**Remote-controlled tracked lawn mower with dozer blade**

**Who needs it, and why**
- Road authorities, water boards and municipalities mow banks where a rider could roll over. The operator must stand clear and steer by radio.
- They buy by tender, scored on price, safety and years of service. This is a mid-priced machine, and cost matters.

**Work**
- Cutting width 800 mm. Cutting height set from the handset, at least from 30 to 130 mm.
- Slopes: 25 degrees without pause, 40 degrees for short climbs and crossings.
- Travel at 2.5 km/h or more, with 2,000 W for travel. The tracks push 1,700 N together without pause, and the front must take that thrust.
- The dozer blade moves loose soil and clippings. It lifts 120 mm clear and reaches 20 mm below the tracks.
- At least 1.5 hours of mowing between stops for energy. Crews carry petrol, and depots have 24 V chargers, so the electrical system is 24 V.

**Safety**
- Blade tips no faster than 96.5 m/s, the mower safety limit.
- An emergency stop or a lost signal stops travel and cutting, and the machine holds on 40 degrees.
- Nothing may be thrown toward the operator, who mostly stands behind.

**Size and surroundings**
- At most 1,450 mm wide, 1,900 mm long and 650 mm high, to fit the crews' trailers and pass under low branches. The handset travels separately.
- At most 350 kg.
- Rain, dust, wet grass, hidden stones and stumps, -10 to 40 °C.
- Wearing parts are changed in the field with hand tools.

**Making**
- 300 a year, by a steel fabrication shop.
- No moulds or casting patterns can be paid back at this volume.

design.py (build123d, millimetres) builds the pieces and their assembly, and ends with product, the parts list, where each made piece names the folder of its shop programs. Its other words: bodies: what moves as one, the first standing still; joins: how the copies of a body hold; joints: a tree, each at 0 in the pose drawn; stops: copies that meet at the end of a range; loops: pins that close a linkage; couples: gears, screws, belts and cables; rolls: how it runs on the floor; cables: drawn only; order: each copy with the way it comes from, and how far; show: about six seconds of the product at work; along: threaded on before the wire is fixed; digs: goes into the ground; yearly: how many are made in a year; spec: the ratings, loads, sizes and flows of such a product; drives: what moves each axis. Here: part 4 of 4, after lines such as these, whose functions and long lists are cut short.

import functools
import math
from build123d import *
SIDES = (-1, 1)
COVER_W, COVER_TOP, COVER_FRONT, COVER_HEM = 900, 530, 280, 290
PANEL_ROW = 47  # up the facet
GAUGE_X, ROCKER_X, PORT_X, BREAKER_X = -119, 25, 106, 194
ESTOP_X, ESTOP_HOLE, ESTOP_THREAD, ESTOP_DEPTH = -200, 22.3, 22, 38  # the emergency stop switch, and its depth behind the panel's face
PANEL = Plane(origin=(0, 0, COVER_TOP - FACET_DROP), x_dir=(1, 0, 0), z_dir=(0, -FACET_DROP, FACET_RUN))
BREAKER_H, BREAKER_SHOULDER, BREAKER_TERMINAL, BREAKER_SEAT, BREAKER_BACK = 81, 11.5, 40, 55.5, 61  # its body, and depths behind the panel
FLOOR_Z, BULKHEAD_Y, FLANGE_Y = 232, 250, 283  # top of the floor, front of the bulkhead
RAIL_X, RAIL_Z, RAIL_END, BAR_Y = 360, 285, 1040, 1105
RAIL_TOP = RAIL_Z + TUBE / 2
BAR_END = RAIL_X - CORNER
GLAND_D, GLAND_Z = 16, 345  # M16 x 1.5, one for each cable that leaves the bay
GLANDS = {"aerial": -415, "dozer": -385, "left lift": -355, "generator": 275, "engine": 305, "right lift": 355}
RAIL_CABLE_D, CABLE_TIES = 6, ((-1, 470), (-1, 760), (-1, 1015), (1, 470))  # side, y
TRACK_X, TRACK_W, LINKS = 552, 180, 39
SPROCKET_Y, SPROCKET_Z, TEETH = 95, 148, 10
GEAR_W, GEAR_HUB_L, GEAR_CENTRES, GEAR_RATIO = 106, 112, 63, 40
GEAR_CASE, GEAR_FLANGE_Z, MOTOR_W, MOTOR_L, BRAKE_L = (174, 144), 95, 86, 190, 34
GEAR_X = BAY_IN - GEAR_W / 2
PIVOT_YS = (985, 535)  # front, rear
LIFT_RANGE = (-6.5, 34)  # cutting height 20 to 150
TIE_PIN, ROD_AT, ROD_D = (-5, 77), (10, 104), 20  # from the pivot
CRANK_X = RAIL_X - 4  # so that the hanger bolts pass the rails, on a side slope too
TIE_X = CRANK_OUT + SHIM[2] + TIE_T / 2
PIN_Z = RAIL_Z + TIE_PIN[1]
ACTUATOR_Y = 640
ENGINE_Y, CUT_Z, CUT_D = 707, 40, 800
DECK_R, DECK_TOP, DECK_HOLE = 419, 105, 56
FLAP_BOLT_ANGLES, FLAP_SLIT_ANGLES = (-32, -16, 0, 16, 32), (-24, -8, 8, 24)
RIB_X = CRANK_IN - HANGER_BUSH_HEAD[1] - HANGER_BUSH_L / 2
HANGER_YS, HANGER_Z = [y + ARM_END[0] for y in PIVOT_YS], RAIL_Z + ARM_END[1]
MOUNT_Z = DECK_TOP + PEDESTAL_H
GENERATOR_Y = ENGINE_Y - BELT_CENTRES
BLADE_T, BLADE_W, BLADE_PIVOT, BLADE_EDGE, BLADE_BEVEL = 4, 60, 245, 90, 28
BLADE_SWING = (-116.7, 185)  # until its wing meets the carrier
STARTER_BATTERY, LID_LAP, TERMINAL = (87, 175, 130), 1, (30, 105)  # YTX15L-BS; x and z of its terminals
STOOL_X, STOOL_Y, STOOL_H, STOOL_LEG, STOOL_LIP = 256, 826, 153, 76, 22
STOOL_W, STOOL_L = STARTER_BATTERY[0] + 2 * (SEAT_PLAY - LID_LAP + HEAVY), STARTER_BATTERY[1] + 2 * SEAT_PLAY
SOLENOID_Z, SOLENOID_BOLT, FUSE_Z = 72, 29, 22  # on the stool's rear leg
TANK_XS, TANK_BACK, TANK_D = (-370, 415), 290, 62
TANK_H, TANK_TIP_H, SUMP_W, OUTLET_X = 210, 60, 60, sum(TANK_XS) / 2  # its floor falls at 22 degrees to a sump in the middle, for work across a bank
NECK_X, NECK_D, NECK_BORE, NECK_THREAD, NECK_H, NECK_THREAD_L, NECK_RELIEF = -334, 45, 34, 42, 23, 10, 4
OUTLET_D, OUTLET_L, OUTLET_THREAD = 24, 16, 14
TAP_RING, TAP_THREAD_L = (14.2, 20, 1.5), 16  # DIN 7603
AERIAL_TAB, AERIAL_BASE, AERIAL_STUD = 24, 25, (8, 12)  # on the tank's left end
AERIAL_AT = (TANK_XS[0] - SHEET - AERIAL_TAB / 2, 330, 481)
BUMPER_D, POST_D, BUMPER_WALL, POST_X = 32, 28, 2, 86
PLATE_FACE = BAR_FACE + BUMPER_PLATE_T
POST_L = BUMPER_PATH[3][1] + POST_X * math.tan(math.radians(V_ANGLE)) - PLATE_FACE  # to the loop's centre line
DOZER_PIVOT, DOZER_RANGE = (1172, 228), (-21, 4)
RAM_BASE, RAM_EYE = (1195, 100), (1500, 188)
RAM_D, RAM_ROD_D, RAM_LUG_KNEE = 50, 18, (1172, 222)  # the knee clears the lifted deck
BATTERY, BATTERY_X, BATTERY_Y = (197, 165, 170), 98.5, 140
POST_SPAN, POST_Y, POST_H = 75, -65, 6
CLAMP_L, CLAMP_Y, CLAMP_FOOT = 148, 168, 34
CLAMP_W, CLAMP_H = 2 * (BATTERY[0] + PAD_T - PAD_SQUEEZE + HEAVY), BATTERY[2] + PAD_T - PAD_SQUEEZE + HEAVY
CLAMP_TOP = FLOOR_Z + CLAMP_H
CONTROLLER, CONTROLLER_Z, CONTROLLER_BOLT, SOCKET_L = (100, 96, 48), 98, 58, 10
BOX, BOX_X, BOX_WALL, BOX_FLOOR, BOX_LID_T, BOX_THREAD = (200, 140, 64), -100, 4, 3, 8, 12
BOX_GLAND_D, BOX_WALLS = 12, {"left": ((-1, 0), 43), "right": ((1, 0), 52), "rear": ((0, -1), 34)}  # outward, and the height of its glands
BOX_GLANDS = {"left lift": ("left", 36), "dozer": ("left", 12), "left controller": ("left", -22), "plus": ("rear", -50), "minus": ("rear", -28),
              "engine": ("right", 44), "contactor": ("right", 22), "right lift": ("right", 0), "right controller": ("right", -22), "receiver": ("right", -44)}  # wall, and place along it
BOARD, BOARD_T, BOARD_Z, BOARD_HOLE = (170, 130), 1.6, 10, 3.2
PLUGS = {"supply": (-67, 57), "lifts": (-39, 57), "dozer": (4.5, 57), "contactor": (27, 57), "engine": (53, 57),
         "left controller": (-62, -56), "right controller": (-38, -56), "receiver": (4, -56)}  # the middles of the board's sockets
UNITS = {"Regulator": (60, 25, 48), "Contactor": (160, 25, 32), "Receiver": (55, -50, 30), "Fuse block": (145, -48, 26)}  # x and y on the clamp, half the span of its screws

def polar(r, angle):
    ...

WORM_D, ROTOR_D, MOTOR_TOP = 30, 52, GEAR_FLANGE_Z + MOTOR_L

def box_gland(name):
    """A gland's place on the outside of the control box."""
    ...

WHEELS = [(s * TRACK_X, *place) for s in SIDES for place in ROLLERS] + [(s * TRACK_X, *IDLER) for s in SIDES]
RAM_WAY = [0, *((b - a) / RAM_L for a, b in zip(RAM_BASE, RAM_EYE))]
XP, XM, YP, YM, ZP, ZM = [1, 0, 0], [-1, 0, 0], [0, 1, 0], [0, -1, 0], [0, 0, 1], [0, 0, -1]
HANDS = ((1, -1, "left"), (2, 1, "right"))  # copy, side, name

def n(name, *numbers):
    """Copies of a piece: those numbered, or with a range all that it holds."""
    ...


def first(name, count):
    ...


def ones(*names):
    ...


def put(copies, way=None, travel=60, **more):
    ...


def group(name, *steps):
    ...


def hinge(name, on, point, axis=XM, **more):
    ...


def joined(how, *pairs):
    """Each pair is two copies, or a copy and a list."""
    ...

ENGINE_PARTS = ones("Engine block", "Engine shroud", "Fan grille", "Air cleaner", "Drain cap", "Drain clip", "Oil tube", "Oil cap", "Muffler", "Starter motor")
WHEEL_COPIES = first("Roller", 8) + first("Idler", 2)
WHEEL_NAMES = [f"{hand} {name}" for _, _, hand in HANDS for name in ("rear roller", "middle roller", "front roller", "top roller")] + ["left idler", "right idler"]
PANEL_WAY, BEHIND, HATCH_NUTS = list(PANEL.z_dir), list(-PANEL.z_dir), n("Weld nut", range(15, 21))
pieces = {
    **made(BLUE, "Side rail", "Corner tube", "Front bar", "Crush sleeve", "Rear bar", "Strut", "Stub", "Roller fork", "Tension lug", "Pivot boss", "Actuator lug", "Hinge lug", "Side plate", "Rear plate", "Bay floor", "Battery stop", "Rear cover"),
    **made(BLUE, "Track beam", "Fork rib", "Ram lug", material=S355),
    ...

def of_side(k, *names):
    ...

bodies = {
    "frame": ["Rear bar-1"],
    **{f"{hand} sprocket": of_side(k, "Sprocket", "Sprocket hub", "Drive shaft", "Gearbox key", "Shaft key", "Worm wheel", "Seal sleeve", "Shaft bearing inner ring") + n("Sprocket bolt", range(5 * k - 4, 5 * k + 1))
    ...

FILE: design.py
joins = [
    # MIG fillet and butt welds; the tank's seams are TIG, the weld nuts are projection welded, and the studs are shot on
    *[join for k, _, _ in HANDS for join in joined(
        "weld",
        (f"Side rail-{k}", ["Rear bar-1", f"Corner tube-{k}", *n("Strut", 2 * k - 1, 2 * k), *n("Pivot boss", k, k + 2), *n("Actuator lug", 2 * k - 1, 2 * k)]), (f"Corner tube-{k}", "Front bar-1"),
        (f"Track beam-{k}", [*n("Strut", 2 * k - 1, 2 * k), f"Stub-{k}", f"Roller fork-{k}", *n("Tension lug", 2 * k - 1, 2 * k), *n("Fork rib", 2 * k - 1, 2 * k)]),
        (f"Side plate-{k}", ones("Rear bar", "Bay floor", "Rear plate") + [f"Stub-{k}"]),
        ("Cross rod-1", of_side(k, "Front crank", "Front lever")), (f"Crank bridge-{k}", of_side(k, "Rear crank", "Rear lever")),
        ("Deck plate-1", f"Hanger rib-{k}"), ("Rear cover-1", f"Bracket stud-{k}"), (f"Tank end-{k}", [*ones("Tank top", "Tank front", "Tank bottom"), *n("Weld nut", 2 * k + 5, 2 * k + 6)]),
        (f"Bumper post-{k}", ones("Bumper plate", "Bumper loop")))],
    *joined("weld", ("Bay floor-1", [*ones("Rear bar", "Rear plate"), *first("Battery stop", 2), *first("Weld nut", 3)]), ("Rear plate-1", n("Weld nut", 4, 5, 6)), ("Deck plate-1", ones("Deck skirt", "Rear skirt", "Battery stool") + HATCH_NUTS), ("Battery clamp-1", n("Weld nut", range(11, 15))),
            ("Tank top-1", ones("Tank front", "Tank bottom", "Filler neck")), ("Tank bottom-1", ones("Tank front", "Tank outlet")), ("Tank end-1", "Aerial tab-1"),
            ("Bumper plate-1", "Bumper loop-1"), ("Front bar-1", first("Crush sleeve", 4) + first("Hinge lug", 4) + first("Ram lug", 2)),
            ("Left dozer arm-1", [*ones("Dozer blade", "Cross tube"), "Pivot boss-5"]), ("Right dozer arm-1", [*ones("Dozer blade", "Cross tube"), "Pivot boss-6"]), ("Cross tube-1", first("Dozer lug", 2))),
    *joined("press", *[(f"Pivot boss-{k}", n("Pivot bush", 2 * k - 1, 2 * k)) for k in range(1, 7)],
            *[(copy, n("Tolerance ring", 2 * k + 1, 2 * k + 2)) for k, copy in enumerate(WHEEL_COPIES)], *zip(first("Tolerance ring", 20), first("Wheel bearing outer ring", 20)),
            *[(f"Wheel axle-{k}", n("Wheel bearing inner ring", 2 * k - 1, 2 * k)) for k in range(1, 11)],
            *[pair for k in (1, 2) for pair in ((f"Drive shaft-{k}", f"Shaft bearing inner ring-{k}"), (f"Axle housing-{k}", f"Shaft seal-{k}"))]),
    *joined("snap", ("Rear cover-1", ones("Battery gauge", "Rocker switch", "Breaker frame")), ("Breaker bracket-1", "Breaker-1"), *[(copy, n("Circlip", 2 * k + 1, 2 * k + 2)) for k, copy in enumerate(WHEEL_COPIES)]),
    *joined("glue", ("Battery clamp-1", first("Battery pad", 4))),
    *joined("tie", ("Side rail-1", first("Cable tie", 3)), ("Side rail-2", "Cable tie-4")),
    *joined("linked", *zip(first("Tie pin", 4) + first("Eye pin", 4), first("Split pin", 8))),  # through the cross hole, its legs bent open
    *joined("rests", ("Handset-1", "Rear cover-1")),  # at work the operator carries it
]

joints = [
    *[hinge(f"{hand} sprocket", "frame", (s * TRACK_X, SPROCKET_Y, SPROCKET_Z)) for _, s, hand in HANDS],
    *[hinge(f"{hand} motor rotor", "frame", (s * GEAR_X, SPROCKET_Y + GEAR_CENTRES, SPROCKET_Z), ZP) for _, s, hand in HANDS],
    *[hinge(name, "frame", place) for name, place in zip(WHEEL_NAMES, WHEELS)],
    hinge("deck lift", "frame", (0, PIVOT_YS[0], RAIL_Z), range=LIFT_RANGE),
    hinge("deck", "deck lift", (0, HANGER_YS[0], HANGER_Z)),
    *[joint for _, s, hand in HANDS for joint in (
        hinge(f"{hand} rear crank", "frame", (s * CRANK_X, PIVOT_YS[1], RAIL_Z)),
        hinge(f"{hand} tie rod", "deck lift", (s * TIE_X, PIVOT_YS[0] + TIE_PIN[0], PIN_Z)),
        hinge(f"{hand} actuator", "frame", (s * CRANK_X, ACTUATOR_Y, PIN_Z)),
        {**hinge(f"{hand} actuator rod", f"{hand} actuator", (s * CRANK_X, ACTUATOR_Y, PIN_Z), YP), "type": "slide"})],
    hinge("cutter", "deck", (0, ENGINE_Y, MOUNT_Z), ZM),
    *[hinge(f"blade {k}", "cutter", (-s * BLADE_PIVOT, ENGINE_Y, CUT_Z), ZM, range=BLADE_SWING, holds_by="load") for k, s, _ in HANDS],
    hinge("generator", "deck", (0, GENERATOR_Y, MOUNT_Z), ZM),
    hinge("dozer lift", "frame", (0, *DOZER_PIVOT), XP, range=DOZER_RANGE),
    hinge("dozer actuator", "frame", (-POST_X, *RAM_BASE)),
    {**hinge("dozer actuator rod", "dozer actuator", (-POST_X, *RAM_BASE), RAM_WAY), "type": "slide"},
]

loops = [
    *[{"between": between, "at": point, "axis": XP} for _, s, hand in HANDS for between, point in (
        (["deck", f"{hand} rear crank"], [s * RIB_X, HANGER_YS[1], HANGER_Z]),
        ([f"{hand} tie rod", f"{hand} rear crank"], [s * TIE_X, PIVOT_YS[1] + TIE_PIN[0], PIN_Z]),
        ([f"{hand} actuator rod", "deck lift"], [s * CRANK_X, PIVOT_YS[0] + TIE_PIN[0], PIN_Z]))],
    {"between": ["dozer actuator rod", "dozer lift"], "at": [-POST_X, *RAM_EYE], "axis": XP},
]

couples = [
    *[{"follows": f"{hand} motor rotor", "drive": f"{hand} sprocket", "ratio": GEAR_RATIO, "between": of_side(k, "Motor rotor", "Worm wheel"), "unit": True} for k, _, hand in HANDS],
    *[{"follows": name, "drive": f"{hand} sprocket", "between": [copy, f"Sprocket-{k}"], "belt": f"Track-{k}"} for k, _, hand in HANDS for name, copy in zip(WHEEL_NAMES, WHEEL_COPIES) if name.startswith(hand)],
    {"follows": "generator", "drive": "cutter", "between": ones("Generator rotor", "Engine pulley"), "belt": "Generator belt-1"},
]

stops = [{"joint": f"blade {k}", "at": angle, "between": [f"Blade-{k}", "Blade carrier-1"]} for k in (1, 2) for angle in BLADE_SWING]

drives = [
    # 3.18 N m at 50 A x 40 x 0.78, and 5.1 N m at 80 A: 29 degrees of grass bank without pause, 45 as a short overload; 75 rpm is 3.2 km/h
    *[{"joint": f"{hand} sprocket", "by": of_side(k, "Motor stator", "Motor rotor"), "rated": 99, "peak": 158, "speed": 450, "brake": True} for k, _, hand in HANDS],
    # The actuators have no brake of their own: their screws lock themselves
    # The left one is named for both, which give 3000 N each on a lever of 67 at least
    {"joint": "deck lift", "by": ones("Lift actuator motor", "Lift actuator rod"), "rated": 400, "peak": 400, "speed": 3.7, "brake": True},
    # 4000 N on a lever of 124 at least
    {"joint": "dozer lift", "by": ones("Dozer actuator case", "Dozer actuator rod"), "rated": 490, "peak": 490, "speed": 1.8, "brake": True},
    {"joint": "cutter", "by": ones("Engine block", "Crankshaft"), "rated": 26, "peak": 28, "speed": 13680},
]


def both_sides(name, numbers, travel, inward=False):
    """Copies that come from the left and the right in turn, from outside or from the middle."""
    return [put(n(name, *numbers[k - 1::2]), [-s if inward else s, 0, 0], travel) for k, s, _ in HANDS]


def wheel_steps(k, copy):
    rings = lambda j: of_side(j, "Wheel bearing inner ring", "Wheel bearing outer ring")
    return [group(WHEEL_NAMES[k - 1], put(copy), put(f"Tolerance ring-{2 * k - 1}", XM, 30), put(f"Tolerance ring-{2 * k}", XP, 30),
                  put(rings(2 * k - 1), XM, 30), put(f"Circlip-{2 * k - 1}", XM, 15), put(f"Wheel axle-{k}", XP, 130), put(rings(2 * k), XP, 30), put(f"Circlip-{2 * k}", XP, 15)),
            put("@" + WHEEL_NAMES[k - 1], YP if k > 8 else ZP if k % 4 == 0 else ZM, 150)]


def drive_steps(k, s):
    out, inward = [s, 0, 0], [-s, 0, 0]
    return [put(of_side(k, "Gearbox case", "Worm wheel", "Motor rotor", "Motor stator", "Motor brake"), path=[[-6 * s, 0, 0], [0, 0, -420]]), put(n("Gearbox screw", 2 * k - 1, 2 * k), out, 25),
            group(f"shaft {k}", put(f"Drive shaft-{k}"), put(f"Gearbox key-{k}", YM, 20)), put(f"@shaft {k}", out, 125),
            put(f"Axle housing-{k}", out, 140), put(n("Housing screw", range(4 * k - 3, 4 * k + 1)), out, 40), put(of_side(k, "Shaft bearing inner ring", "Shaft bearing outer ring"), out, 80),
            put(f"Seal sleeve-{k}", out), put(f"Shaft seal-{k}", out), put(f"Shaft key-{k}", YM, 20), put(f"Sprocket hub-{k}", out), put(f"Sprocket-{k}", out),
            put(n("Sprocket bolt", range(5 * k - 4, 5 * k + 1)), out, 30), put(f"End washer-{k + 2}", out, 20), put(f"Shaft bolt-{k + 2}", out, 30), put(f"End washer-{k}", inward, 20), put(f"Shaft bolt-{k}", inward, 30)]


def flap_steps():
    ways = [[*polar(1, 90 + a), 0] for a in FLAP_BOLT_ANGLES]
    return [put("Debris flap-1", YP, 40), *[step for j, way in enumerate(ways, 1) for step in (
        put(f"Flap washer-{j}", way, 15), put(f"Flap bolt-{j}", way, 30), put(f"Flap nut-{j}", [-v for v in way], 20))]]


def gland_steps():
    return [put([f"Box gland-{k}" for k, (on, _) in enumerate(BOX_GLANDS.values(), 1) if on == wall], [*way, 0], 12) for wall, (way, _) in BOX_WALLS.items()]


order = [
    # the frame is welded in a jig, and coated
    put("Rear bar-1"), put(first("Side rail", 2), YP), put(first("Corner tube", 2), ZP), put("Front bar-1", YP), put(first("Crush sleeve", 4), YP),
    *both_sides("Pivot boss", (1, 2, 3, 4), 70), put(first("Actuator lug", 4), ZP), put(first("Strut", 4) + first("Hinge lug", 4) + first("Ram lug", 2), ZM),
    group("floor", put("Bay floor-1"), put(first("Weld nut", 3), ZM, 20), put(first("Battery stop", 2), ZP, 30)), put("@floor", YM),
    *both_sides("Side plate", (1, 2), 40), group("rear plate", put("Rear plate-1"), put(n("Weld nut", 4, 5, 6), YP, 20)), put("@rear plate", YM, 30), *both_sides("Stub", (1, 2), 40),
    *[step for k, s, hand in HANDS for step in (
        group(f"{hand} beam", put(f"Track beam-{k}"), put(f"Roller fork-{k}", ZP, 30), put(of_side(2 * k - 1, "Tension lug", "Fork rib"), XM, 30), put(of_side(2 * k, "Tension lug", "Fork rib"), XP, 30)), put(f"@{hand} beam", [s, 0, 0]))],
    *both_sides("Pivot bush", range(1, 9), 20), *both_sides("Pivot sleeve", (1, 2, 3, 4), 70),
    put(first("Gland", len(GLANDS)), path=[[0, 45, 0], [0, 0, 220]]), put(first("Gland nut", len(GLANDS)), YM, 15),
    # tank
    group("tank", put("Tank top-1"), put("Filler neck-1", ZP, 30), put("Tank bottom-1", YP, 70), put("Tank outlet-1", ZM, 30), put("Tank front-1", YP, 30),
          *[step for k, s, hand in HANDS for step in (group(f"{hand} tank end", put(f"Tank end-{k}"), put(n("Weld nut", 2 * k + 5, 2 * k + 6), YP, 20)), put(f"@{hand} tank end", [s, 0, 0]))],
          put("Aerial tab-1", XM, 20), put("Tap ring-1", ZM, 20), put("Fuel tap-1", ZM, 20), put("Filler cap-1", ZP, 20)),
    put("@tank", path=[[0, 50, 0], [0, 0, 300]]), put(first("Tank bolt", 4), YM, 25),
    # running gear and drives
    put(n("Jack nut", 5, 6, 7, 8), YP, 20), put(first("Jack screw", 4), YP, 100), put(first("Jack nut", 4), YM, 42),
    *[step for k, copy in enumerate(WHEEL_COPIES, 1) for step in wheel_steps(k, copy)],
    *both_sides("Roller bolt", range(1, 17), 30), *both_sides("Axle block", range(1, 5), 30), *both_sides("Idler bolt", range(1, 5), 50),
    *[step for k, s, _ in HANDS for step in drive_steps(k, s)],
    put(first("Track", 2), in_place="wound"),  # endless: levered over the wheels with the idler drawn back, then tensioned
    # cranks and their actuators
    *[step for k, s, hand in HANDS for step in (
        group(f"{hand} rear crank", put(f"Crank bridge-{k}"), put(f"Rear crank-{k}", [-s, 0, 0], 20), put(f"Rear lever-{k}", [s, 0, 0], 20)), put(f"@{hand} rear crank", path=[[0, 0, 60], [0, 40, 0], [0, 0, 200]]))],
    *[put(of_side(k, "Lift actuator motor", "Lift actuator clevis", "Lift actuator tube", "Lift actuator rod"), ZP, 120) for k in (1, 2)],
    *both_sides("Eye pin", (1, 2), 50), *both_sides("Pin washer", (5, 6), 12, True),
    group("front cranks", put("Cross rod-1"), *both_sides("Front crank", (1, 2), 90), *both_sides("Front lever", (1, 2), 20)), put("@front cranks", ZP, 150),
    put(first("Eye spacer", 4), YP, 60), *both_sides("Tie shim", (1, 2, 3, 4), 15), *both_sides("Tie rod", (1, 2), 20), *both_sides("Tie washer", (1, 2, 3, 4), 15), *both_sides("Tie pin", (1, 2, 3, 4), 105),
    *[put(n("Pin washer", k, k + 2), path=[[-12 * s, 0, 0], [0, -30, 0], [0, 0, 200]]) for k, s, _ in HANDS], put(first("Split pin", 6), in_place="opened"),
    *both_sides("Pivot bolt", (1, 2, 3, 4), 105), *both_sides("Pivot nut", (1, 2, 3, 4), 25, True),
    # the deck is built on a bench
    group("power unit", put("Pedestal-1"), put(ENGINE_PARTS + ["Crankshaft-1"], ZP, 120), put(first("Engine bolt", 4), ZM, 30), put("Crank key-1", XP, 15), put("Engine pulley-1", ZM, 110),
          put(ones("Generator stator", "Generator rotor"), ZP), put(first("Nut strip", 2), ZM), put(first("Generator bolt", 4), ZP, 30),
          put("Generator belt-1", in_place="wound")),  # endless: laid over the pulleys with the generator slid forward
    group("deck", put("Deck plate-1"), put(ones("Deck skirt", "Rear skirt"), ZM), put(first("Hanger rib", 2), ZP), put(["Battery stool-1", *HATCH_NUTS], ZP), *flap_steps(),
          put(["Starter solenoid-1", "Fuse block-2"], YM, 30), put(n("Unit screw", 13, 14), YM, 15), put(ones("Starter battery", "Starter battery lid"), ZP, 30), put(first("Battery hook", 2), ZP),
          put(n("Stool bolt", 1, 3, 4), YM, 25), put("Stool bolt-2", YP, 25), put(n("Stool nut", 1, 3, 4), path=[[0, 20, 0], [-80, 0, 0]]), put("Stool nut-2", path=[[0, -20, 0], [-80, 0, 0]]),
          put("@power unit", ZP, 120), put(first("Pedestal bolt", 6), ZP, 25), put(first("Pedestal nut", 6), ZM, 20), put("Belt cover-1", ZM, 80), put(first("Hatch bolt", 6), ZM, 20),
          group("cutter bar", put("Blade carrier-1"), put(first("Blade", 2), ZM, 30), put(first("Blade bush", 2), ZM, 20), put(first("Blade bolt", 2), ZM, 45), put(first("Blade nut", 2), ZP, 25)),
          put("Cutter hub-1", ZM, 80), put("@cutter bar", ZM, 60), put(first("Carrier bolt", 2), ZM, 30), put("End washer-5", ZM, 20), put("Centre bolt-1", ZM, 45),
          *both_sides("Hanger bush", (1, 2, 3, 4), 15)),
    put("@deck", ZM, 450), *both_sides("Hanger bolt", (1, 2, 3, 4), 40),
    *[step for name in ("Hanger washer", "Hanger nut") for step in (
        put(f"{name}-1", path=[[20, 0, 0], [0, 0, 200]]), put(f"{name}-2", path=[[-20, 0, 0], [0, 50, -50], [72, 0, 0], [0, 400, 0]]),
        *[put(f"{name}-{k + 2}", path=[[-20 * s, 0, 0], [0, 60, 0], [0, 0, 320]]) for k, s, _ in HANDS])],
    # electrics and cover
    put("Battery-1", ZP, 320), put("Battery-2", ZP, 320),
    group("electrics", put("Battery clamp-1"), put(n("Weld nut", range(11, 15)), ZP, 20), put(first("Battery pad", 2), ZM, 20), *both_sides("Battery pad", (3, 4), 20, True),
          *both_sides("Motor controller", (1, 2), 30), put(n("Unit screw", 1, 2), XM, 15), put(n("Unit screw", 3, 4), XP, 15),
          put(ones("Regulator", "Contactor", "Receiver", "Fuse block"), ZP, 30), put(n("Unit screw", range(5, 13)), ZP, 15),
          group("control box", put("Control box-1"), put("Control board-1", ZP, 70), put(first("Board screw", 6), ZP, 70), *gland_steps(), put("Box lid-1", ZP, 20), put(n("Box screw", 5, 6, 7, 8), ZP, 20)),
          put("@control box", ZP), put(first("Box screw", 4), ZM, 20)),
    put("@electrics", ZP, 320), put(first("Clamp bolt", 4), ZM, 25), put(first("Cable tie", 4), in_place="tied"),
    group("cover", put("Rear cover-1"), put(first("Bracket stud", 2), BEHIND, 20), put(ones("Battery gauge", "Gauge display"), PANEL_WAY, 30), put(ones("Rocker switch", "Rocker"), PANEL_WAY, 40),
          put("Charging socket-1", PANEL_WAY, 40), put("Socket nut-1", BEHIND, 30), put(ones("Stop switch", "Stop button"), PANEL_WAY, 60), put("Stop nut-1", BEHIND, 45), put("Breaker frame-1", PANEL_WAY, 20),
          group("breaker", put("Breaker bracket-1"), put(ones("Breaker", "Breaker lever"), PANEL_WAY, 70)), put("@breaker", BEHIND, 40), put(first("Bracket washer", 2), BEHIND, 15), put(first("Bracket nut", 2), BEHIND, 15)),
    put("@cover", PANEL_WAY, 150), put(first("Cover screw", 3), ZP, 25), put(n("Cover screw", 4, 5, 6), YM, 25), put("Aerial-1", ZP, 70), put("Aerial nut-1", ZM, 15),
    # bumper and dozer
    group("bumper", put("Bumper plate-1"), put(first("Bumper post", 2), YP, 30), put("Bumper loop-1", YP)),
    put("@bumper", YP, 80), put(first("Bumper bolt", 4), path=[[0, -77, 0], [0, 0, 45], [0, 20, 0], [0, 0, 150]]), put(first("Bumper nut", 4), YP, 20),
    group("dozer", put("Cross tube-1"), put("Dozer lug-2", XM, 110), put("Dozer lug-1", XM, 90), put("Left dozer arm-1", XM), put("Right dozer arm-1", XP), *both_sides("Pivot boss", (5, 6), 70),
          put("Dozer blade-1", YP), *both_sides("Pivot bush", range(9, 13), 20), *both_sides("Pivot sleeve", (5, 6), 70)),
    put("@dozer", ZM, 120), *both_sides("Pivot bolt", (5, 6), 105), *both_sides("Pivot nut", (5, 6), 25, True),
    put(ones("Dozer actuator case", "Dozer actuator rod"), ZM, 80), put(n("Eye pin", 3, 4), XP, 50), put(n("Pin washer", 7, 8), XM, 12), put(n("Split pin", 7, 8), in_place="opened"),
    put(ones("Handset", "Handset face", "Handset controls"), ZP, 40),
]


def cable(d, finish, *way):
    """Along these corners, each rounded to 3.2 diameters. A body's name holds for the points after it; after None they only steer a free span."""
    marked, body = [], "frame"
    for item in way:
        if item is None or isinstance(item, str):
            body = item
        else:
            marked.append((body, Vector(item)))
    points, through = [p for _, p in marked], []
    legs = [(b - a).normalized() for a, b in zip(points, points[1:])]
    for (body, p), before, after in zip(marked, legs[:1] + legs, legs + legs[-1:]):
        back = 3.2 * d * math.tan(math.radians(before.get_angle(after)) / 2)
        for q, heading in ((p - before * back, before), (p + after * back, after)) if body else ():
            if not through or (q - Vector(through[-1][1])).length > 1:
                through.append([body, [round(v, 1) for v in q], [round(v, 3) for v in heading]])
    return {"d": d, "finish": finish, "through": through}


def panel_point(x, up, depth):
    return tuple(PANEL.from_local_coords((x, PANEL_ROW + up, -depth)))


def from_board(plug, gland, reach, aside=0):
    """Up out of a socket of the board, and through a gland of its box to a corner so far outside."""
    box, wall = Vector(BOX_X, CLAMP_Y, CLAMP_TOP), box_gland(gland)
    x, y = PLUGS[plug]
    return [box + p for p in ((x + aside, y, BOARD_Z + BOARD_T + 9), (x + aside, y, wall.origin.Z), wall.offset(-16).origin, wall.offset(reach).origin)]


def from_unit(name, dx, dy, height, z):
    """Up out of the top of a unit on the clamp, to the height z."""
    x, y = UNITS[name][0] + dx, CLAMP_Y + UNITS[name][1] + dy
    return (x, y, CLAMP_TOP + height), (x, y, z)


def through_gland(name, z, y=220, ahead=292):
    """Down from the height z, and forward through the bulkhead."""
    x = GLANDS[name]
    return (x, y, z), (x, y, GLAND_Z), (x, ahead, GLAND_Z)


def service_loop(x):
    """Hangs behind the batteries, so that the cover can be laid aside with its leads on."""
    return (x, 12, 420), (x, 12, 300), (x, 51, 300), (x, 51, 432)


RED, DARK = "red rubber", "black rubber"
POST_Z, POSTS_Y = FLOOR_Z + BATTERY[2] + POST_H + 3, BATTERY_Y + POST_Y
MINUS, PLUS = [(s * (BATTERY_X + POST_SPAN), POSTS_Y, POST_Z) for s in SIDES]
STUD_Y, STUD_Z = CLAMP_Y + UNITS["Contactor"][1], CLAMP_TOP + 73
STUD_IN, STUD_OUT = [(UNITS["Contactor"][0] + s * 13, STUD_Y, STUD_Z) for s in SIDES]
SOCKET_X, SOCKET_Y, SOCKET_Z = CLAMP_W / 2 + 22, CLAMP_Y - CONTROLLER[1] / 2 - SOCKET_L, FLOOR_Z + CONTROLLER_Z
CONTROLLER_TOP = SOCKET_Z + CONTROLLER[0] / 2
MOTOR_Y, LEAD_Y = SPROCKET_Y + GEAR_CENTRES, 56
TERMINAL_X, TERMINAL_Y, TERMINAL_Z = STOOL_X + TERMINAL[0], STARTER_BATTERY[1] / 2 + 10, DECK_TOP + STOOL_H + TERMINAL[1]
STOOL_BACK = STOOL_Y - STOOL_L / 2
SOLENOID_IN, SOLENOID_OUT = [(STOOL_X - s * 13, STOOL_BACK - 57, DECK_TOP + SOLENOID_Z) for s in SIDES]
ON_RAIL, TAP_Y, TAP_Z = RAIL_TOP + RAIL_CABLE_D / 2 + 0.5, TANK_BACK + TANK_D / 2, COVER_TOP - TANK_H - OUTLET_L - TAP_RING[2] - 24
LEFT_Z, RIGHT_Z, REAR_Z = [CLAMP_TOP + z for _, z in BOX_WALLS.values()]
BRAKE_Z, LOW_Z = SPROCKET_Z + MOTOR_TOP + BRAKE_L / 2, CLAMP_TOP + 19

# Supply rails
#   traction  24 V, 100 A and 160 A at peak: two 12 V 40 Ah batteries in series, breaker (three poles of 50 A in parallel), contactor, in 25 mm2. The generator
#             charges through the fused regulator (28 V, 50 A) at the battery's own posts, so that an open breaker leaves the board dead and the engine stops;
#             the charging socket feeds through the fuse block's 15 A
#   control   24 V: from behind the breaker through the fuse block's 25 A and the rocker switch to the control board, and from there straight to the minus post, in 2.5 mm2;
#             on the board 20 A for the actuators, and 2 A for everything else
#   logic     5 V, 0.5 A: converter on the control board
#   engine    12 V, 150 A to crank: starter battery, charged by the engine's own coil through the second fuse block's 10 A
# Consumers
#   track motors, 50 A and 80 A at peak  one controller each; phases 3 x 6 mm2, Hall sensors 5 x 0.25 mm2, brake 2 x 0.5 mm2
#   controllers                          10 mm2 from contactor and battery; speed pulses, direction and enable from the board, 4 x 0.25 mm2, with 100 ohm in the signal ground
#   lift actuators, 2 x 2.5 A            relays K1 and K2, and a self-resetting 5 A cut-out each; 2 x 1.5 mm2 each
#   dozer actuator, 3 A                  relays K3 and K4, and a self-resetting 5 A cut-out; 2 x 1.5 mm2
#   contactor coil, 0.35 A               relay K5; when it drops, the brakes close
#   starter solenoid, 0.6 A; ignition    relays K6 and K7, one lead of 4 x 0.75 mm2; K7 earths the ignition when it drops
#   receiver                             5 V from the board; its stop contact, in series with the stop switch on the cover, feeds the coils of all relays, so that either emergency stop or a lost signal drops them without the processor
#   gauge                                24 V behind the rocker switch
# Lugs, post covers, plugs and the fuel hose's two clips are not drawn
cables = [
    # battery link, plus through breaker and contactor with slack for the cover, minus
    cable(10, RED, *[(s * (BATTERY_X - POST_SPAN), POSTS_Y, POST_Z + 2) for s in SIDES]),
    cable(10, RED, (*PLUS[:2], POST_Z + 2), (125, 30, POST_Z + 2), (125, 30, 290), (BREAKER_X, 16, 290), *[panel_point(BREAKER_X, -BREAKER_H / 2 - out, BREAKER_TERMINAL) for out in (27, 0)]),
    cable(10, RED, *[panel_point(BREAKER_X, BREAKER_H / 2 + out, BREAKER_TERMINAL) for out in (0, 34)], (40, 108, 503), (40, 178, 503), (*STUD_IN[:2], STUD_Z + 2)),
    cable(6.5, RED, STUD_OUT, (SOCKET_X, STUD_Y, STUD_Z), (SOCKET_X, STUD_Y, CONTROLLER_TOP)),
    cable(6.5, RED, STUD_OUT, (STUD_OUT[0], 242, 497), (-SOCKET_X, 242, 497), (-SOCKET_X, 242, 430), (-SOCKET_X, STUD_Y, 402), (-SOCKET_X, STUD_Y, CONTROLLER_TOP)),
    cable(6.5, DARK, MINUS, (-SOCKET_X, POSTS_Y, POST_Z), (-SOCKET_X, POSTS_Y, SOCKET_Z + 36), (-SOCKET_X, SOCKET_Y, SOCKET_Z + 36)),
    cable(6.5, DARK, MINUS, (-140, 89, CLAMP_TOP + 4), (10, 89, CLAMP_TOP + 4), (40, 99, CLAMP_TOP + 4), (195, 99, CLAMP_TOP + 4), (SOCKET_X, POSTS_Y + 5, CLAMP_TOP + 4), (SOCKET_X, POSTS_Y + 5, SOCKET_Z + 36), (SOCKET_X, SOCKET_Y, SOCKET_Z + 36)),
    # phases, Hall sensors and brake of each motor, and the controller's signals
    *[lead for _, s, hand in HANDS for lead in (
        *[cable(d, DARK, (s * SOCKET_X, SOCKET_Y, SOCKET_Z + z), (s * SOCKET_X, LEAD_Y, SOCKET_Z + z), (s * GEAR_X, LEAD_Y, SOCKET_Z + z), (s * GEAR_X, MOTOR_Y - MOTOR_W / 2 - SOCKET_L, SOCKET_Z + z)) for d, z in ((10, -28), (5, 0))],
        cable(4, DARK, (s * SOCKET_X, SOCKET_Y, SOCKET_Z + 16), (s * SOCKET_X, LEAD_Y, SOCKET_Z + 16), (s * 300, LEAD_Y, SOCKET_Z + 16), (s * GEAR_X, LEAD_Y, BRAKE_Z), (s * GEAR_X, MOTOR_Y - 40, BRAKE_Z)),
        cable(4, "grey rubber", *from_board(f"{hand} controller", f"{hand} controller", 140 - s * BOX_X), (s * 240, CLAMP_Y + BOX_GLANDS[f"{hand} controller"][1], CONTROLLER_TOP)))],
    # plus and minus to the fuse block, two cores each to rocker switch, gauge and charging socket, and the board's supply
    cable(5, RED, *from_unit("Fuse block", -3, 8, 22, STUD_Z), STUD_IN),
    cable(5, DARK, (135, 135, CLAMP_TOP + 12), (135, 161, CLAMP_TOP + 12), (100, 161, CLAMP_TOP + 12)),
    cable(6, DARK, panel_point(ROCKER_X + 5.5, 10, 26), panel_point(ROCKER_X + 5.5, 10, 56), *service_loop(56), *from_unit("Fuse block", -11, -8, 22, 474)[::-1]),
    cable(3, DARK, panel_point(ROCKER_X - 5.5, 0, 26), panel_point(ROCKER_X - 5.5, 0, 38), panel_point(GAUGE_X, 0, 38), panel_point(GAUGE_X, 0, 14)),
    cable(5, DARK, panel_point(PORT_X, 0, 24), panel_point(PORT_X, 0, 52), *service_loop(78), (112, 70, 456), *from_unit("Fuse block", 11, -8, 22, 468)[::-1]),
    cable(4, RED, panel_point(ROCKER_X - 5.5, 10, 26), panel_point(ROCKER_X - 5.5, 10, 56), *service_loop(-25)[:2], (-150, 51, 300), *from_board("supply", "plus", 47, -4)[::-1]),
    cable(4, DARK, *from_board("supply", "minus", 36, 4), (-128, 62, POST_Z), MINUS),
    # regulator, contactor coil, receiver and its aerial
    cable(6.5, RED, (92, 154, LOW_Z), (92, POSTS_Y + 5, LOW_Z), (140, POSTS_Y + 5, LOW_Z), PLUS),
    cable(6.5, DARK, (26, 154, LOW_Z), (26, 89, LOW_Z), (-110, 89, LOW_Z - 3), (-150, POSTS_Y, LOW_Z - 3), MINUS),
    cable(4, DARK, *from_board("contactor", "contactor", STUD_IN[0] - 11)),
    cable(5, "grey rubber", *from_board("receiver", "receiver", 48), from_unit("Receiver", -7, 6, 14, RIGHT_Z)[0]),
    # the stop switch, two cores of 0.25 mm2 in series with the receiver's stop contact
    cable(3, DARK, panel_point(ESTOP_X, 0, ESTOP_DEPTH), panel_point(ESTOP_X, 0, 56), *service_loop(-175), (-175, 84, 497), *from_unit("Receiver", -15, -8, 14, 497)[::-1]),
    cable(4.5, DARK, *from_unit("Receiver", 13, 8, 14, 520), (-380, 150, 520), *through_gland("aerial", 520, ahead=AERIAL_AT[1]), (*AERIAL_AT[:2], 430), (*AERIAL_AT[:2], AERIAL_AT[2] - AERIAL_STUD[1])),
    # actuators, along the rails
    *[cable(RAIL_CABLE_D, DARK, *from_board("lifts", f"{hand} lift", 45, 6 * s), *detour, *through_gland(f"{hand} lift", z), (s * (CRANK_X - 3), 340, ON_RAIL), (s * (CRANK_X - 3), 600, ON_RAIL),
            f"{hand} actuator", (s * (CRANK_X - 3), 660, ON_RAIL + 1), (s * (CRANK_X - 12), 716, ON_RAIL + 1), (s * (CRANK_X - 12), 716, PIN_Z - 26))
      for s, hand, z, detour in ((-1, "left", LEFT_Z, ()), (1, "right", RIGHT_Z, ((110, 158, RIGHT_Z), (280, 158, RIGHT_Z))))],
    cable(RAIL_CABLE_D, DARK, *from_board("dozer", "dozer", 45), (-330, 205, 480), *through_gland("dozer", 480), (-CRANK_X - 3, 345, ON_RAIL), (-CRANK_X - 3, RAIL_END, ON_RAIL), (-BAR_END, BAR_Y, ON_RAIL), (-125, BAR_Y, ON_RAIL),
          (-125, PLATE_FACE + 10, ON_RAIL), None, (-125, 1250, ON_RAIL), (-170, 1250, 116), "dozer actuator", (-132, 1250, 116), (-POST_X - RAM_D / 2, 1250, 116)),
    # to the deck, with slack for its lift: generator, starter solenoid and from there the ignition, fuel
    cable(10, DARK, *from_unit("Regulator", 25, 8, 34, 518), *through_gland("generator", 518, 208, 300), None, (245, 450, GLAND_Z), (200, 520, 230), "deck", (110, GENERATOR_Y + 22, 230), (64, GENERATOR_Y + 9, 230)),
    cable(6, DARK, *from_board("engine", "engine", 45), (110, 228, RIGHT_Z), (200, 228, RIGHT_Z), *through_gland("engine", RIGHT_Z, 222, 286), None, (280, 330, 322), (280, 430, 300), (260, 480, 130),
          "deck", (STOOL_X - 42, 600, 130), (STOOL_X - 42, STOOL_BACK - 25, 130), (STOOL_X - 42, STOOL_BACK - 25, SOLENOID_IN[2]), (STOOL_X - 21, STOOL_BACK - 25, SOLENOID_IN[2])),
    cable(4, DARK, "deck", (STOOL_X - 21, STOOL_BACK - 25, 192), (195, STOOL_BACK - 25, 192), (150, ENGINE_Y - 20, 200), (110, ENGINE_Y - 20, 200)),
    cable(10, DARK, (OUTLET_X - 22, TAP_Y, TAP_Z), (-205, TAP_Y, TAP_Z), (-205, 390, TAP_Z), None, (-255, 500, 300), (-255, 520, 300), "deck", (-200, 595, 332), (-194, ENGINE_Y - 85, 335)),
    # starter circuit, and the charging lead with its fuse
    cable(7, RED, "deck", (TERMINAL_X, STOOL_Y - TERMINAL_Y, TERMINAL_Z), (TERMINAL_X, STOOL_Y - TERMINAL_Y, 190), (TERMINAL_X + 12, *SOLENOID_IN[1:]), SOLENOID_IN),
    cable(7, RED, "deck", SOLENOID_OUT, (SOLENOID_OUT[0], ENGINE_Y - 78, SOLENOID_OUT[2]), (SOLENOID_OUT[0], ENGINE_Y - 78, 230), (135, ENGINE_Y - 78, 230)),
    cable(7, DARK, "deck", (TERMINAL_X, STOOL_Y + TERMINAL_Y, TERMINAL_Z), (TERMINAL_X, STOOL_Y + TERMINAL_Y, 130), (190, STOOL_Y + TERMINAL_Y, 130), (190, ENGINE_Y + 25, 130), (190, ENGINE_Y + 25, 187), (110, ENGINE_Y + 25, 187)),
    cable(3, RED, "deck", (110, ENGINE_Y - 55, 175), (205, ENGINE_Y - 55, 175), (SOLENOID_OUT[0], STOOL_BACK - 45, DECK_TOP + FUSE_Z), (SOLENOID_OUT[0], STOOL_BACK - 22, DECK_TOP + FUSE_Z)),
    cable(3, RED, "deck", (SOLENOID_IN[0], STOOL_BACK - 22, DECK_TOP + FUSE_Z), (*SOLENOID_IN[:2], DECK_TOP + FUSE_Z), SOLENOID_IN),
]

product = {
    "name": "Remote-controlled tracked lawn mower with dozer blade",
    "yearly": 300,
    "pieces": pieces, "bodies": bodies, "joins": joins, "joints": joints, "loops": loops, "couples": couples, "stops": stops, "drives": drives, "cables": cables, "order": order,
    "rolls": {"along": YP, "wheels": [[f"{hand} sprocket", f"Sprocket-{k}"] for k, _, hand in HANDS]},
    "digs": ["Dozer blade-1"],
    "show": [{"move": {"deck lift": 33, "dozer lift": 3}, "seconds": 1.2},
             {"move": {"deck lift": -3, "cutter": 720}, "seconds": 1.2},
             {"move": {"roll": 700, "cutter": 2880}, "seconds": 2, "steady": True},
             {"move": {"dozer lift": -15, "deck lift": 15, "cutter": 3600}, "seconds": 1},
             {"move": {"roll": 1000, "cutter": 4320}, "seconds": 1, "steady": True}],
    "spec": {"grams": 273000, "volts": 24, "watts": 2000, "use": "vehicle, outdoor", "rpm": 2280,
             # what the tracks push at their rated torque
             "loads": [{"on": "Dozer blade-1", "newtons": 1700, "way": YM}, {"on": "Bumper loop-1", "newtons": 1700, "way": YM, "at": [POST_X, PLATE_FACE + POST_L, RAIL_Z]}],
             "flows": [{"of": "petrol", "bar": 0, "in": [NECK_X, TAP_Y, COVER_TOP + NECK_H / 2], "out": [OUTLET_X - 20, TAP_Y, TAP_Z], "bore": 3.5}]},
}
